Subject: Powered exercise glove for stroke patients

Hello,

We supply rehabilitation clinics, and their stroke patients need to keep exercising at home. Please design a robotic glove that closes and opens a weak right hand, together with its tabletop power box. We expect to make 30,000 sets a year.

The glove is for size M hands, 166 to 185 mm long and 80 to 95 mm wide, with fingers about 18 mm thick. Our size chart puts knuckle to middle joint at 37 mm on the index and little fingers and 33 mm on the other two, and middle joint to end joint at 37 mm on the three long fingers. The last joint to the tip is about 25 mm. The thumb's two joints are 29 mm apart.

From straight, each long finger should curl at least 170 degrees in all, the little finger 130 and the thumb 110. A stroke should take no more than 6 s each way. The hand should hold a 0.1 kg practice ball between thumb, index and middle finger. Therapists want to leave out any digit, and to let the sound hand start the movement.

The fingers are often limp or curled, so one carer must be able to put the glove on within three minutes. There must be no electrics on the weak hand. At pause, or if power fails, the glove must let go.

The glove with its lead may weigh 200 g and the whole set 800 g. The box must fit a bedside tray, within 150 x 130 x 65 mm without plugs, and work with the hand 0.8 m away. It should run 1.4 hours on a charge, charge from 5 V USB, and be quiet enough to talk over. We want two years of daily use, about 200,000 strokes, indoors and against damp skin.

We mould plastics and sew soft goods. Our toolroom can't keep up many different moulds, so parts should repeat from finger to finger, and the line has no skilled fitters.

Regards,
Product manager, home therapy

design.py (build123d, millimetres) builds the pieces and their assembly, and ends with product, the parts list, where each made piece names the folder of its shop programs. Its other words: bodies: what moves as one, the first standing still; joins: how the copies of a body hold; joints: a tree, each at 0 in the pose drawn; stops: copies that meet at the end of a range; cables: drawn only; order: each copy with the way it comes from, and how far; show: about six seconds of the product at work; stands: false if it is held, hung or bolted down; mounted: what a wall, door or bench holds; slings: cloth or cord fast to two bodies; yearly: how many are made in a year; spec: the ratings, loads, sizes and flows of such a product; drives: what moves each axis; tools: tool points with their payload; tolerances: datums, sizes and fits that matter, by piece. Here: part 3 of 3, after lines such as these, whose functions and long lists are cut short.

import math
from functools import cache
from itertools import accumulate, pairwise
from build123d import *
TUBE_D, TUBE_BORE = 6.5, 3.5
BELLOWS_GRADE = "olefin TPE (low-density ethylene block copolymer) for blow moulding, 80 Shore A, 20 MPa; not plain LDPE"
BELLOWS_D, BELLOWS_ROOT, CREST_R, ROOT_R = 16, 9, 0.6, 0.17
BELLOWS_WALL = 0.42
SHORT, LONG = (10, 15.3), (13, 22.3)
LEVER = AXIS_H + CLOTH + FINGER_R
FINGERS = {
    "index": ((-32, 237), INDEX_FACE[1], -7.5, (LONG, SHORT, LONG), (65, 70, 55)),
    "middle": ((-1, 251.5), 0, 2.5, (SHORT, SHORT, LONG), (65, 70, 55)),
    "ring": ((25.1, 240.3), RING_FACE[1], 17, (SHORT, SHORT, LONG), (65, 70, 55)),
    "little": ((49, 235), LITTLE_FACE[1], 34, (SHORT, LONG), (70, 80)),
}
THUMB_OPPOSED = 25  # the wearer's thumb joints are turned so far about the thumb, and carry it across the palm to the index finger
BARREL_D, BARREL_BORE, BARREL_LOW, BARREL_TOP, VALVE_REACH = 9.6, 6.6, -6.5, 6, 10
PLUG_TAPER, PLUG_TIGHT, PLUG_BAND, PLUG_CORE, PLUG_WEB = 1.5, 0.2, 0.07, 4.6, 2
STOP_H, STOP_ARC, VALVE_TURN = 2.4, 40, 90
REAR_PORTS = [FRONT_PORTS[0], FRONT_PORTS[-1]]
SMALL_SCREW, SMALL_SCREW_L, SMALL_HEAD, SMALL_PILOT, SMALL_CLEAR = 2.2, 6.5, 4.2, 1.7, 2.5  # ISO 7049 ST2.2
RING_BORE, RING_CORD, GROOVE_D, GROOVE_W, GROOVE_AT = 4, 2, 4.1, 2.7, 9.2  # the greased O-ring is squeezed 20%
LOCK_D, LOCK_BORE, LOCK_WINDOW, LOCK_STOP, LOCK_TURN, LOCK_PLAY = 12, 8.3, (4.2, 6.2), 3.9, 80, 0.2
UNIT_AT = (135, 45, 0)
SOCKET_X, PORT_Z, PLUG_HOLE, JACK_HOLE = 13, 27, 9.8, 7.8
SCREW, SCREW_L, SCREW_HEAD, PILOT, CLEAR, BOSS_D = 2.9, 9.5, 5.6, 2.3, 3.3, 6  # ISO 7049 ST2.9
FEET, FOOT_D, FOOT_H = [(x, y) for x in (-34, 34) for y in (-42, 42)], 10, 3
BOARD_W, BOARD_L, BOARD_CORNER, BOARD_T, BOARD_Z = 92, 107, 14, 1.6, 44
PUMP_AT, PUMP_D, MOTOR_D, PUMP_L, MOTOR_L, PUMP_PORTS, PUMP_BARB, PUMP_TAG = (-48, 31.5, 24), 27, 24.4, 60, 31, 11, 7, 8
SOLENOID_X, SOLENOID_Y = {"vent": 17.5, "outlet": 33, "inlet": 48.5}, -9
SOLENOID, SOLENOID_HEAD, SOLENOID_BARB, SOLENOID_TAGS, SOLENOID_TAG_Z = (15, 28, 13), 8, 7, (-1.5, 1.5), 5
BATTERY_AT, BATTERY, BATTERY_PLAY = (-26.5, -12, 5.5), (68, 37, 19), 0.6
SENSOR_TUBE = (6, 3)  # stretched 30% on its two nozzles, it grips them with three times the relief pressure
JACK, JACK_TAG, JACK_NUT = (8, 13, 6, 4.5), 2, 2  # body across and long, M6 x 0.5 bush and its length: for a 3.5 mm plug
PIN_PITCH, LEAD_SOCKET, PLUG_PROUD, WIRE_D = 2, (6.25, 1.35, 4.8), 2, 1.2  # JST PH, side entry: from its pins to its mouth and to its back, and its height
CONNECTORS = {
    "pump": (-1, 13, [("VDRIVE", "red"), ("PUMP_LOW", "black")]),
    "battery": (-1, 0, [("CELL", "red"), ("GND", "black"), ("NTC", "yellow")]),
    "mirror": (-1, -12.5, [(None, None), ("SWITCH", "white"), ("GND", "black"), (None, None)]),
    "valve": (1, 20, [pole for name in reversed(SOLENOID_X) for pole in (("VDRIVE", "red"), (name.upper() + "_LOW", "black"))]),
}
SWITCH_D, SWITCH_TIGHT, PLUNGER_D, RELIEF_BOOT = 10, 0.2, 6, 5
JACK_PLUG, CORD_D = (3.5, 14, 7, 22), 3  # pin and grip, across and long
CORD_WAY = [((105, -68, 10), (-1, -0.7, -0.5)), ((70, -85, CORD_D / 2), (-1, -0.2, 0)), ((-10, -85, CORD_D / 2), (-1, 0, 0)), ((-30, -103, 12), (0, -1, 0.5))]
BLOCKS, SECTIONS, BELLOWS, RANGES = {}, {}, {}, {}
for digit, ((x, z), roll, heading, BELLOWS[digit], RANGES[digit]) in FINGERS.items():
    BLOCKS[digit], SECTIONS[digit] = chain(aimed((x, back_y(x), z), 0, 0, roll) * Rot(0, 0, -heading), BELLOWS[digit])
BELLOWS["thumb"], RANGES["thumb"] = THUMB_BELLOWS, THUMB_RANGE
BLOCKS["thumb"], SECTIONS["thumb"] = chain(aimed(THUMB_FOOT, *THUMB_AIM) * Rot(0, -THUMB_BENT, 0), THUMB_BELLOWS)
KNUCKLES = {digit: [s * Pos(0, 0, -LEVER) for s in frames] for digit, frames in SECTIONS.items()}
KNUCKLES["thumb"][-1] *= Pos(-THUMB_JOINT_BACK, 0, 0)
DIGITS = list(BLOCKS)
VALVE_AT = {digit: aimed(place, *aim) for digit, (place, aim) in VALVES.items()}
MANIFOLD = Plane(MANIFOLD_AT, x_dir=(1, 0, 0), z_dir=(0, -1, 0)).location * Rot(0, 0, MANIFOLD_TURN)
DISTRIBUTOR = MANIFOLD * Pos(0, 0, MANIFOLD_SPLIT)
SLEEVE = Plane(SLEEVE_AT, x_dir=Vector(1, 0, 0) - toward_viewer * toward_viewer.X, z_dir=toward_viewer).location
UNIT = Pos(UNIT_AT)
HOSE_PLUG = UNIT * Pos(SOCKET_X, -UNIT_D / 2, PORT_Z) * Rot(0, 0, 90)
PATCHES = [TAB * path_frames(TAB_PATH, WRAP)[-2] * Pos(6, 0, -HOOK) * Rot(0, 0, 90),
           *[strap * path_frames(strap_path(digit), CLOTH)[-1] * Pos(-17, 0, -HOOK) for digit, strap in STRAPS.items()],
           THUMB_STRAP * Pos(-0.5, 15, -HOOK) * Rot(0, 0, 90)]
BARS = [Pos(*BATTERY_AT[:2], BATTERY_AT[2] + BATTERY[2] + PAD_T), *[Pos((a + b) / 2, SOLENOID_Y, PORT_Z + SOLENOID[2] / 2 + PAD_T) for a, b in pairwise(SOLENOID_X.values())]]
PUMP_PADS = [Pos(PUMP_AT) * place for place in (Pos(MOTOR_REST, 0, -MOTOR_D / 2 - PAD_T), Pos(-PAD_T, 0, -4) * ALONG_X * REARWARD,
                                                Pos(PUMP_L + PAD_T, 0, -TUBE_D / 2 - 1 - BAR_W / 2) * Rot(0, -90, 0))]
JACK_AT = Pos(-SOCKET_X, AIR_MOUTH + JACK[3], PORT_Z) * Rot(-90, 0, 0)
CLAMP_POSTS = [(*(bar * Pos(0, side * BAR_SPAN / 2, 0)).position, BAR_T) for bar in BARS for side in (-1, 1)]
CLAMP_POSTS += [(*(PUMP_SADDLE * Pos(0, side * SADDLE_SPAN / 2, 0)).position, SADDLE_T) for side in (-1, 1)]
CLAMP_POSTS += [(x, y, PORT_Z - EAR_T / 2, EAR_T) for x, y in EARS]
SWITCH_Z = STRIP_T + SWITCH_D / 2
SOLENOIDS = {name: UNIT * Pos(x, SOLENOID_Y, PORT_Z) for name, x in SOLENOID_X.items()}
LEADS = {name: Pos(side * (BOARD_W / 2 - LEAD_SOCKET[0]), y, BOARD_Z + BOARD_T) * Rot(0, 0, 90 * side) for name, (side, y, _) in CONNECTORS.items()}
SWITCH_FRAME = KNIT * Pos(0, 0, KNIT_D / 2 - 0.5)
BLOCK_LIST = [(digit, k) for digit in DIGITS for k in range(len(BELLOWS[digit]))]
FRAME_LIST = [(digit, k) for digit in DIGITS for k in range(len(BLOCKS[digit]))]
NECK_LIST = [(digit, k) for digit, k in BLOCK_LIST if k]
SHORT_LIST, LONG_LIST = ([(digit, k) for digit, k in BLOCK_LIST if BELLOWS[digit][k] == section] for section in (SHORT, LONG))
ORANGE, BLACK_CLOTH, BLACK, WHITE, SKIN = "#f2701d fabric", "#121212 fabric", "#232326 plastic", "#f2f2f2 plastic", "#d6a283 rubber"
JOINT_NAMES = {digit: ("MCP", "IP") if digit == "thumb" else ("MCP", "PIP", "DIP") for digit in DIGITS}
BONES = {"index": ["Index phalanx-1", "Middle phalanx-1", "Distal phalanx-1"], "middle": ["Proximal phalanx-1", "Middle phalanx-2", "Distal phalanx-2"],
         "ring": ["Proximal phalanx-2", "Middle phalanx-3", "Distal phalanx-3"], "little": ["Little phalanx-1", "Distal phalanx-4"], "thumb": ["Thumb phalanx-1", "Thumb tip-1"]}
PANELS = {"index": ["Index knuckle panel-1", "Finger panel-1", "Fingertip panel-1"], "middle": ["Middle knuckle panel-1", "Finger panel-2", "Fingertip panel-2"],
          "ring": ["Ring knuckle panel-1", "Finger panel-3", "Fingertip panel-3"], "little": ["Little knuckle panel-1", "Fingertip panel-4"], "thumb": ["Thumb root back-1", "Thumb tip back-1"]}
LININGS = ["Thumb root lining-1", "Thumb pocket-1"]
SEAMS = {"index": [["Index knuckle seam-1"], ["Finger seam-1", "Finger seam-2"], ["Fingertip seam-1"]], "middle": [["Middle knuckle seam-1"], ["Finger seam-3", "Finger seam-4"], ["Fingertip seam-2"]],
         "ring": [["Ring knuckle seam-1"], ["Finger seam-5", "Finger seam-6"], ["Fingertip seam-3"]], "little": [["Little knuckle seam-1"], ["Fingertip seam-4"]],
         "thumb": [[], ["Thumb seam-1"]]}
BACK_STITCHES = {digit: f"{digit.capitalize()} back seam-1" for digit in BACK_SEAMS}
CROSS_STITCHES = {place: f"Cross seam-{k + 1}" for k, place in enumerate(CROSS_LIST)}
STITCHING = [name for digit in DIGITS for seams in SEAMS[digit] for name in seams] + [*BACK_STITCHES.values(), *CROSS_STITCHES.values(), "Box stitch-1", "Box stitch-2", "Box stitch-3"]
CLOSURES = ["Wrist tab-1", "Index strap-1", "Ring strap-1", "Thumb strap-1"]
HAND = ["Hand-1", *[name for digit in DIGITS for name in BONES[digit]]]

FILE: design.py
def made(name, material, finish, **words):
    return {name: {"folder": name.lower().replace(" ", "_"), "material": material, "finish": finish, **words}}


def bought(name, what, material, finish, **words):
    return {name: {"bought": what, "material": material, "finish": finish, **words}}


def copies(name, count):
    return [f"{name}-{k + 1}" for k in range(count)]


def copy_of(name, digit):
    return f"{name}-{DIGITS.index(digit) + 1}"


def frame_of(digit, k):
    """The block, or past the last one the tip cap."""
    return f"Block-{BLOCK_LIST.index((digit, k)) + 1}" if (digit, k) in BLOCK_LIST else copy_of("Tip cap", digit)


def shoe_of(digit, k):
    return f"Shoe-{FRAME_LIST.index((digit, k)) + 1}"


def spigot_of(digit, k):
    """What plugs into the necks in a block or cap."""
    return f"Coupler-{NECK_LIST.index((digit, k)) + 1}" if (digit, k) in NECK_LIST else copy_of("Stopper" if k else "Inlet nipple", digit)


def bellows_of(digit, k):
    name, sections = {SHORT: ("Short", SHORT_LIST), LONG: ("Long", LONG_LIST)}[BELLOWS[digit][k]]
    return f"{name} bellows-{sections.index((digit, k)) + 1}"


def link_of(digit, k):
    return f"{digit} link {k}" if k else "hand"


def joint_of(digit, k):
    return f"{digit} flexion joint {JOINT_NAMES[digit][k]}"


def tube_of(digit, kind):
    return f"{digit.capitalize()} {kind} tube-1"


def xyz(vector):
    return [round(v, 3) for v in vector]


def at(frame, x=0, y=0, z=0):
    return xyz((frame * Pos(x, y, z)).position)


def way(frame, x=0, y=0, z=0):
    return [round(v, 6) for v in (frame * Pos(x, y, z)).position - frame.position]


def put(names, direction=None, travel=30, **words):
    step = {"put": [names] if isinstance(names, str) else list(names), **words}
    return {**step, "from": list(direction), "travel": travel} if direction else step


pieces = {}
for name in dict.fromkeys(copy.rpartition("-")[0] for copy in HAND):
    pieces |= bought(name, "wearer's hand (jointed hand form)", "silicone", SKIN, prop=True)
for name in ("Index knuckle panel", "Middle knuckle panel", "Ring knuckle panel", "Little knuckle panel", "Finger panel", "Fingertip panel", "Fingertip pocket",
             "Pocket band", "Thumb root back", "Thumb root lining", "Thumb tip back", "Thumb pocket", "Thumb strap", "Index strap", "Ring strap"):
    pieces |= made(name, "fabric", ORANGE)
for name in dict.fromkeys(copy.rpartition("-")[0] for copy in STITCHING):
    pieces |= bought(name, "polyester sewing thread, Tex 40", "fabric", "#c8420f fabric")
for name in ("Hand wrap", "Wrist band", "Wrist flap", "Wrist tab", "Hook patch", "Manifold pad"):
    pieces |= made(name, "fabric", BLACK_CLOTH)
for name in ("Block", "Tip cap", "Shoe", "Coupler", "Inlet nipple", "Stopper", "Distributor", "Bung", "Manifold base", "Manifold cover", "Air socket", "Pump saddle", "Clamp bar"):
    pieces |= made(name, "ABS", BLACK)
for name in ("Short bellows", "Long bellows"):
    pieces |= made(name, "LDPE", "#1c1c1e rubber", grade=BELLOWS_GRADE, flexible=True)
silicone_tube = lambda name, finish, d=TUBE_D, bore=TUBE_BORE: bought(name, f"silicone tube {d} x {bore}, 60 Shore A, cut to length", "silicone", finish, tube=d)
for name in [tube_of(digit, kind)[:-2] for kind in ("feed", "inlet") for digit in DIGITS] + ["Hose"]:
    pieces |= silicone_tube(name, "#262628 rubber")
for name, *size in (["Link tube"], ["Pressure tube"], ["Suction tube"], ["Sensor tube", *SENSOR_TUBE]):
    pieces |= silicone_tube(name, "#e4e4e0 rubber", *size)
LEAD_NAMES = {"pump": "Pump", "battery": "Battery", "mirror": "Jack lead", "valve": "Solenoid lead"}
for name, (_, _, poles) in CONNECTORS.items():
    pieces |= bought(LEAD_NAMES[name] + " socket", f"JST S{len(poles)}B-PH-K header", "PA6", WHITE) | bought(LEAD_NAMES[name] + " plug", f"JST PHR-{len(poles)} plug", "PA6", WHITE)
jack_thread = lambda male, start, end: [{"male": male, "d": JACK[2], "pitch": 0.5, "from": [0, 0, start], "to": [0, 0, end]}]
for entry in (
    made("Valve body", "acetal (POM)", "#e6e6e8 plastic"), made("Valve plug", "LDPE", WHITE), made("Switch frame", "TPE", "#1c1c1e rubber"),
    made("Manifold face", "PC", "#a6a6ac plastic"), made("Hose plug", "PP", WHITE),
    made("Bottom shell", "ABS", "#1e2b2c plastic"), made("Top shell", "ABS", "#f58a2a plastic"), made("Faceplate", "acrylic", "#0c0c0e plastic"),
    made("Pump sleeve", "foam", "black foam"), made("Cushion", "foam", "black foam"), made("Control board", "FR4", "green plastic"),
    made("Touch spring", "spring steel", "tin"),
    bought("Cuff binding", "elastic binding tape, 14 wide, folded", "fabric", "#222222 fabric"), bought("Tab binding", "binding tape, cut to length", "fabric", "#222222 fabric"),
    bought("Pump", "diaphragm air pump, brushed motor 3.7 V 4 W with suppressor, 4 L/min, +120 and -60 kPa", "steel DC01", "zinc steel", grams=90),
    bought("Outlet solenoid valve", "3-way solenoid air valve 3.7 V 0.8 W, normally closed", "steel DC01", "zinc steel", grams=20),
    bought("Inlet solenoid valve", "3-way solenoid air valve 3.7 V 0.8 W, normally open", "steel DC01", "zinc steel", grams=20),
    bought("Vent solenoid valve", "3-way solenoid air valve 3.7 V 0.8 W, normally open", "steel DC01", "zinc steel", grams=20),
    bought("Relief valve", "silicone air relief valve 110 kPa, push-on", "silicone", "#e4e4e0 rubber", grams=2),
    bought("Battery", "lithium battery pack, two 18650 cells in parallel, 3.7 V 4.4 Ah, with protection and thermistor", "PVC", "#2a62b8 plastic", grams=96),
    bought("Pressure sensor", "air pressure sensor module -100 to 200 kPa, 3.3 V, analog", "PBT-GF30", BLACK, grams=2),
    bought("USB socket", "USB Type-C receptacle for the board, power only", "steel DC01", "zinc steel"),
    bought("Mirror jack", "3.5 mm mono panel jack", "PA6", BLACK, grams=3, threads=jack_thread(True, 0, -JACK[3])),
    bought("Jack nut", "knurled ring nut M6 x 0.5", "brass C360", "nickel", threads=jack_thread(False, 0, -JACK_NUT)),
    bought("Finger sleeve", "knitted elastic finger sleeve", "fabric", BLACK_CLOTH),
    bought("Mirror switch", "plunger switch, momentary, 0.5 N, with lead", "PA6", BLACK, grams=4), bought("Mirror plug", "3.5 mm mono plug, moulded on its lead", "PVC", BLACK, grams=3),
):
    pieces |= entry
pieces |= {"O-ring": {"bought": f"ORING {RING_BORE}x{RING_CORD}"}, "Rubber foot": {"bought": f"FOOT {FOOT_D}x{FOOT_H}"}, "Manifold screw": {"bought": f"TAPPING {SMALL_SCREW}x{SMALL_SCREW_L}"}}
pieces |= {name: {"bought": f"TAPPING {SCREW}x{SCREW_L}"} for name in ("Clamp screw", "Board screw", "Case screw")}

bodies, joints, drives, slings, stops, joins = {"hand": []}, [], [], [], [], []
# Rated: 100 kPa on the bellows' mean diameter, at the lever from its axis to the wearer's joint, with the hand open. Peak: the relief valve's 110 kPa.
# Less the folds' spring and their arching, a section gives 0.16 to 0.18 N m at 55 degrees and 0.12 to 0.14 at 65, of which the cloth takes 0.03 to 0.05. Vacuum opens the hand with 0.6 of the rating.
# The sections are unguided: against a stiff finger they arch by 8 to 16 mm and keep their thrust. The folds' strain, 43% at most, is elastic in this elastomer
for digit, k in BLOCK_LIST:
    near, far, section = link_of(digit, k), link_of(digit, k + 1), bellows_of(digit, k)
    cloth, opposed = ([PANELS[digit][k], LININGS[k]], THUMB_OPPOSED) if digit == "thumb" else ([PANELS[digit][k]], 0)
    torque = 0.1 * math.pi * ((BELLOWS_D + BELLOWS_ROOT) / 2 - BELLOWS_WALL) ** 2 / 4 * LEVER * math.cos(math.radians(opposed)) / 1000
    bodies[far] = [BONES[digit][k], section, frame_of(digit, k + 1), shoe_of(digit, k + 1), spigot_of(digit, k + 1), *cloth, *SEAMS[digit][k]]
    joints.append({"name": joint_of(digit, k), "type": "hinge", "on": near, "moves": far, "at": at(KNUCKLES[digit][k]), "axis": way(KNUCKLES[digit][k] * Rot(opposed, 0, 0), y=1),
                   "range": [0, RANGES[digit][k]]})
    drives.append({"joint": joint_of(digit, k), "by": [frame_of(digit, k), section], "rated": round(torque, 2), "peak": round(1.1 * torque, 2), "speed": 45})
    slings += [[name, near, far] for name in (*cloth, *SEAMS[digit][k])]
    if digit in FINGERS:
        slings.append([section, near, far])
    else:
        joints[-1]["flexes"] = section
    joins += [[name, PANELS[digit][k], "sew"] for name in SEAMS[digit][k]]
    for end in (k, k + 1):
        joins += [[section, spigot_of(digit, end), "press"], [section, frame_of(digit, end), "snap"], *[[shoe_of(digit, end), name, "sew"] for name in cloth]]
    joins += [[name, (LININGS if name in LININGS else PANELS[digit])[k - 1] if k else "Hand wrap-1", "sew"] for name in cloth if k or name not in LININGS]
joins += [[copy_of("Inlet nipple", digit), tube_of(digit, "inlet"), "press"] for digit in DIGITS]
for (digit, k), name in CROSS_STITCHES.items():
    bodies[link_of(digit, k)].append(name)
    joins += [[name, panel, "sew"] for panel in PANELS[digit][k - 1:k + 1]]
for digit, neighbour in pairwise(FINGERS):
    slings.append([BACK_STITCHES[digit], "hand", link_of(digit, 1)])
    joins += [[BACK_STITCHES[digit], name, "sew"] for name in (PANELS[digit][0], PANELS[neighbour][0], "Hand wrap-1")]
joins += [[frame_of(digit, k), shoe_of(digit, k), "glue"] for digit, k in FRAME_LIST]  # solvent cement
for digit in FINGERS:
    last, pocket_copy, band = len(BELLOWS[digit]), copy_of("Fingertip pocket", digit), copy_of("Pocket band", digit)
    bodies[link_of(digit, last)].append(pocket_copy)
    bodies[link_of(digit, last - 1)].append(band)
    joins += [[pocket_copy, PANELS[digit][-1], "sew"], [band, PANELS[digit][-1], "sew"], [band, PANELS[digit][-2], "sew"]]
for digit in DIGITS:
    body, plug, valve = copy_of("Valve body", digit), copy_of("Valve plug", digit), f"{digit} valve"
    bodies[valve] = [plug]
    joints.append({"name": valve, "type": "hinge", "on": "hand", "moves": valve, "at": at(VALVE_AT[digit]), "axis": way(VALVE_AT[digit], z=1), "range": [0, VALVE_TURN], "holds_by": [plug, body]})
    stops += [{"joint": valve, "at": angle, "between": [plug, body]} for angle in (0, VALVE_TURN)]
    joins += [[plug, body, "snap"], [tube_of(digit, "feed"), "Distributor-1", "press"], [tube_of(digit, "feed"), body, "press"], [tube_of(digit, "inlet"), body, "press"]]
CUFF_CLOTH = ["Hand wrap-1", "Wrist band-1", "Wrist flap-1"]
joins += [[a, b, "sew"] for a, b in [*zip(PANELS["thumb"], LININGS), *[(name, "Hand wrap-1") for name in CUFF_CLOTH[1:]], *[("Cuff binding-1", name) for name in CUFF_CLOTH],
                                     ("Wrist tab-1", "Wrist flap-1"), ("Tab binding-1", "Wrist tab-1"), ("Thumb strap-1", "Thumb root back-1"), ("Index strap-1", "Hand wrap-1"), ("Ring strap-1", "Hand wrap-1"),
                                     *zip(copies("Hook patch", 4), CLOSURES), *zip(copies("Box stitch", 3), CLOSURES[1:]), ("Box stitch-3", "Hook patch-4"), ("Switch frame-1", "Finger sleeve-1")]]
# With tab and straps peeled off their pile, the glove lies open from the cuff to the fingertip pockets.
joins += [[name, "Hand wrap-1", "sew"] for name in ("Hook patch-4", "Manifold pad-1")]
bodies[link_of("thumb", 1)].append("Thumb strap-1")
slings.append(["Thumb strap-1", "hand", link_of("thumb", 1)])
CUSHIONS, VALVE_COPIES = copies("Cushion", len(BARS) + len(PUMP_PADS)), [f"{name.capitalize()} solenoid valve-1" for name in SOLENOIDS]
LEAD_SOCKETS, LEAD_PLUGS = ([f"{name} {kind}-1" for name in LEAD_NAMES.values()] for kind in ("socket", "plug"))
joins += [[a, b, "glue"] for a, b in [("Manifold base-1", "Manifold pad-1"), ("Manifold face-1", "Manifold cover-1"), ("Faceplate-1", "Top shell-1"),
                                      *zip(CUSHIONS, copies("Clamp bar", len(BARS))), *[(name, "Bottom shell-1") for name in CUSHIONS[len(BARS):] + copies("Rubber foot", 4)]]]
joins += [[name, "Distributor-1", "weld"] for name in copies("Bung", 2)]  # ultrasonic
joins += [[a, b, "press"] for a, b in [("Hose-1", "Distributor-1"), ("Hose-1", "Hose plug-1"), ("Relief valve-1", "Air socket-1"), ("Pump sleeve-1", "Pump-1"),
                                       *[(name, "Air socket-1") for name in copies("Link tube", len(SOLENOIDS))], *zip(copies("Link tube", len(SOLENOIDS)), VALVE_COPIES),
                                       ("Pressure tube-1", "Pump-1"), ("Pressure tube-1", "Outlet solenoid valve-1"), ("Suction tube-1", "Pump-1"), ("Suction tube-1", "Inlet solenoid valve-1"),
                                       ("Sensor tube-1", "Air socket-1"), ("Sensor tube-1", "Pressure sensor-1"), *zip(LEAD_PLUGS, LEAD_SOCKETS),
                                       ("Mirror switch-1", "Switch frame-1"), ("Mirror plug-1", "Mirror jack-1")]]
# The bayonet takes the air's 4.6 N and any pull on the hose; the O-ring's drag of 0.01 N m, fifty times the hose's twist in a quarter turn, keeps it turned home
joins += [[name, "Control board-1", "solder"] for name in ["Pressure sensor-1", "USB socket-1", *LEAD_SOCKETS, *copies("Touch spring", 5)]]

UP, DOWN, BACK, PALM, RIGHT, LEFT = (0, 0, 1), (0, 0, -1), (0, -1, 0), (0, 1, 0), (1, 0, 0), (-1, 0, 0)
order = [put(HAND), put("Hand wrap-1", BACK, 40), put("Wrist band-1", PALM, 40), put("Wrist flap-1", PALM, 40), put("Cuff binding-1", in_place="wound"), put("Manifold pad-1", BACK)]
order += [put(name, way(SLEEVE, z=side)) for names, side in ((PANELS["thumb"], 1), (LININGS, -1)) for name in names]
for digit in FINGERS:
    order += [put(name, way(BLOCKS[digit][0], z=1)) for name in PANELS[digit]]
    order += [put(copy_of(name, digit), way(BLOCKS[digit][0], z=-1)) for name in ("Fingertip pocket", "Pocket band")]
for name, patch_copy, place in zip(CLOSURES, copies("Hook patch", 4), PATCHES):
    group = name[:-2].lower()
    order += [{"group": group, "steps": [put(name), put(patch_copy, way(place, z=-1), 10)]}, put("@" + group, way(SLEEVE, z=1) if group == "thumb strap" else PALM, 50)]
order += [put("Tab binding-1", in_place="wound"), *[put(name, in_place="threaded") for name in STITCHING]]
order += [put(shoe_of(digit, k), way(BLOCKS[digit][k], z=1), 10) for digit, k in FRAME_LIST]
for digit in DIGITS:
    count = len(BELLOWS[digit])
    steps = [put(spigot_of(digit, 0)), put(bellows_of(digit, 0), way(BLOCKS[digit][0], x=1), 12)]
    for k in range(1, count + 1):
        steps += [put(name, way(BLOCKS[digit][k], x=1), 12) for name in [spigot_of(digit, k)] + ([bellows_of(digit, k)] if k < count else [])]
    steps += [put(frame_of(digit, k), way(BLOCKS[digit][k], y=1 if k == count or (digit, k) == ("thumb", 0) else -1), 20) for k in range(count + 1)]
    order += [{"group": digit + " actuator", "steps": steps}, put(f"@{digit} actuator", way(BLOCKS[digit][1], z=1))]
for digit in DIGITS:
    valve, frame = digit + " valve", VALVE_AT[digit]
    order += [{"group": valve, "steps": [put(copy_of("Valve body", digit)), put(copy_of("Valve plug", digit), way(frame, z=1), 16), put(tube_of(digit, "inlet"), way(frame, x=1), 10)]},
              put("@" + valve, way(BLOCKS[digit][0], x=-1), 14)]
order += [
    {"group": "distributor", "steps": [put("Distributor-1"), put("Bung-1", way(MANIFOLD, x=-1), 10), put("Bung-2", way(MANIFOLD, x=1), 10),
                                       put([tube_of(digit, "feed") for digit in FINGERS], way(MANIFOLD, y=1), 10), put([tube_of("thumb", "feed"), "Hose-1"], way(MANIFOLD, y=-1), 10)]},
    {"group": "manifold", "steps": [put("Manifold base-1"), put("@distributor", BACK, 20), put("Manifold cover-1", BACK, 20), put(copies("Manifold screw", 2), PALM, 12), put("Manifold face-1", BACK, 10)]},
    put("@manifold", path=[way(MANIFOLD, y=-8), [0, -50, 0]]),
]
order += [
    {"group": "board", "steps": [put("Control board-1"), put(copies("Touch spring", 5), UP, 15), put([*LEAD_SOCKETS, "USB socket-1"], UP, 15), put("Pressure sensor-1", DOWN, 15)]},
    {"group": "lid", "steps": [put("Top shell-1"), put("Faceplate-1", UP, 10)]},
    {"group": "air line", "steps": [put("Air socket-1"), put("Relief valve-1", LEFT, 10), put("Sensor tube-1", UP, 10), put(copies("Link tube", len(SOLENOIDS)), PALM, 12), put(VALVE_COPIES, PALM, 12)]},
    {"group": "pump", "steps": [put("Pump-1"), put("Pump sleeve-1", RIGHT, 40)]},
    *[{"group": f"bar {k}", "steps": [put(f"Clamp bar-{k}"), put(f"Cushion-{k}", DOWN, 10)]} for k in range(1, len(BARS) + 1)],
    {"group": "plug", "steps": [put("Hose plug-1"), put("O-ring-1", PALM, 10)]},
    {"group": "pump unit", "steps": [
        put("Bottom shell-1"), put(CUSHIONS[len(BARS):], UP, 40), put("Mirror jack-1", UP, 20), put("Jack nut-1", BACK, 10), put("Battery-1", UP, 50), put("@pump", UP, 50), put("@air line", UP, 50),
        put(["Pressure tube-1", "Suction tube-1"], in_place="threaded"), put("Pump saddle-1", UP, 40), *[put(f"@bar {k}", UP, 40) for k in range(1, len(BARS) + 1)],
        put(copies("Clamp screw", len(CLAMP_POSTS)), UP, 30), put("@board", UP, 20), put(copies("Board screw", 4), UP, 15),
        *[put(plug, way(place, y=-1), 10) for plug, place in zip(LEAD_PLUGS, LEADS.values())], put("@lid", UP, 40), put(copies("Case screw", 4), DOWN, 50), put(copies("Rubber foot", 4), DOWN, 10),
        put("@plug", BACK, 15, turn={"at": at(HOSE_PLUG), "axis": list(PALM), "angle": -LOCK_TURN})]},
    put("@pump unit", PALM, 30),
    {"group": "mirror", "steps": [put("Finger sleeve-1"), put("Switch frame-1", UP, 10), put("Mirror switch-1", LEFT, 45)]}, put("@mirror", UP, 30), put("Mirror plug-1", BACK, 20),
]


def cable(d, colour, knots):
    return {"d": d, "finish": colour + " plastic", "through": [["hand", xyz(point), list(direction)] for point, direction in knots]}


def wires(name):
    """Each wire of a connector: its colour, and where it leaves the plug."""
    poles = CONNECTORS[name][2]
    return [(colour, (LEADS[name] * Pos((k - (len(poles) - 1) / 2) * PIN_PITCH, -LEAD_SOCKET[0] - PLUG_PROUD, LEAD_SOCKET[2] / 2)).position) for k, (_, colour) in enumerate(poles) if colour]


def lead(colour, *knots):
    """A wire through (point, direction) knots in the pump unit."""
    return cable(WIRE_D, colour, [(Vector(UNIT_AT) + point, direction) for point, direction in knots])


# Rails: VBUS, 5 V 0.8 A from the USB socket to the charger; VBAT, 3.7 V 1.8 A from the battery; 3.3 V 60 mA from the regulator, for controller and display.
# VDRIVE: VBAT behind a switch that the power key works through a latching touch chip of its own, whatever the controller does.
# VSENSOR: 3.3 V 3 mA for the pressure sensor, switched together with VDRIVE.
# Pump, 1.1 A, and each solenoid valve, 0.2 A: VDRIVE through a low-side MOSFET with a flyback diode. The mirror switch goes by the jack's lead to an input.
# All three valves on: room air is pumped into the glove. Only the vent valve on: the glove is pumped out.
# At pause, at power-off and with a flat battery the vent valve falls open, and frees every digit whose hand valve is open, of pressure and of vacuum alike.
# A hand valve that is shut frees its own digit, through the recess in its plug.
cables, (pump_x, pump_y, pump_z), lane, under_board = [], PUMP_AT, WIRE_D + 0.2, BOARD_Z - 8
for colour, pole in wires("battery"):
    cables.append(lead(colour, (pole, LEFT), (pole + (-7, 0, -7), DOWN), ((pole.X - 7, pole.Y - 8, BATTERY_AT[2] + BATTERY[2]), DOWN)))
for k, (colour, pole) in enumerate(wires("pump")):
    tag = Vector(pump_x - 1.5, pump_y + PUMP_TAG * (1 - 2 * k), pump_z)
    cables.append(lead(colour, (pole, LEFT), (pole + (-6, 0, -6), DOWN), *([] if k else [(tag + (0, -6, 13), PALM)]), (tag + (0, 0, 6), DOWN), (tag, DOWN)))
for k, (colour, pole) in enumerate(wires("mirror")):
    tag = (JACK_AT * Pos(JACK_TAG * (1 - 2 * k), 0, JACK[1] + 2)).position
    cables.append(lead(colour, (pole, LEFT), (pole + (-6, 0, -6), DOWN), ((pole.X + 4, pole.Y - 5, under_board), RIGHT), ((tag.X - 7, pole.Y - 5, under_board), RIGHT),
                       ((tag.X, tag.Y + 7, tag.Z + 4), (0, -1, -0.7)), (tag, BACK)))
tags = [Vector(x + dx, SOLENOID_Y + SOLENOID[1] / 2 + 1.5, PORT_Z + SOLENOID_TAG_Z) for x in SOLENOID_X.values() for dx in SOLENOID_TAGS]
for k, ((colour, pole), tag) in enumerate(zip(wires("valve"), reversed(tags))):
    y = 20 + lane * k
    along = [((x, y, under_board), LEFT) for x in sorted({pole.X + 7, tag.X + 5}, reverse=True)]
    cables.append(lead(colour, (pole, RIGHT), (pole + (6, 0, 0), RIGHT), ((pole.X + 12, (pole.Y + y) / 2, (pole.Z + under_board) / 2), DOWN), *along, ((tag.X, y - 5, under_board - 1), BACK), (tag, BACK)))
cables.append(cable(CORD_D, "black", [((UNIT * JACK_AT * Pos(0, 0, -JACK[3] - JACK_PLUG[3])).position, BACK), *CORD_WAY, ((SWITCH_FRAME * Pos(-RELIEF_BOOT, 0, SWITCH_Z)).position, RIGHT)]))


def curl(share, digits=DIGITS):
    return {joint_of(digit, k): round(RANGES[digit][k] * share) for digit, k in BLOCK_LIST if digit in digits}


product = {
    "name": "Pneumatic hand rehabilitation glove",
    "yearly": 30000,
    "pieces": pieces,
    "bodies": bodies,
    "joins": joins,
    "joints": joints,
    "stops": stops,
    "slings": slings,
    "drives": drives,
    "tools": [{"on": copy_of("Tip cap", digit), "at": at(BLOCKS[digit][-1]), "payload_kg": 0.1} for digit in ("thumb", "index", "middle")],
    "cables": cables,
    "order": order,
    "show": [{"move": curl(0.8), "seconds": 1.6}, {"move": curl(0), "seconds": 1.4}, {"move": {"index valve": VALVE_TURN}, "seconds": 0.5},
             {"move": curl(0.8, DIGITS[1:]), "seconds": 1.4}, {"move": curl(0), "seconds": 1.2}, {"move": {"index valve": 0}, "seconds": 0.4}],
    "tolerances": {name: {"features": [{"at": [0, radius, 0], "size": [-PLUG_BAND, PLUG_BAND]}]} for name, radius in (("Valve body", BARREL_BORE / 2), ("Valve plug", (BARREL_BORE + PLUG_TIGHT) / 2))},
    "stands": False,
    "mounted": ["Hand-1"],
    "spec": {
        "grams": 170 + 505 + 43,  # glove, pump unit and mirror switch; the hand is no part of it
        "volts": 3.7, "watts": 6.6, "run_hours": 1.4,
        "flows": [{"of": "air", "bar": 1, "in": at(DISTRIBUTOR, REAR_PORTS[1], -20), "out": at(SECTIONS[digit][-1]), "open": {f"{digit} valve": 0}, "shut": {f"{digit} valve": VALVE_TURN}, "bore": 1.8} for digit in DIGITS]
        + [{"of": "air", "bar": 1, "in": at(UNIT * Pos(PUMP_AT), PUMP_L + 3, -PUMP_PORTS / 2), "out": at(DISTRIBUTOR, REAR_PORTS[1], -20), "bore": 1.8}],
    },
}
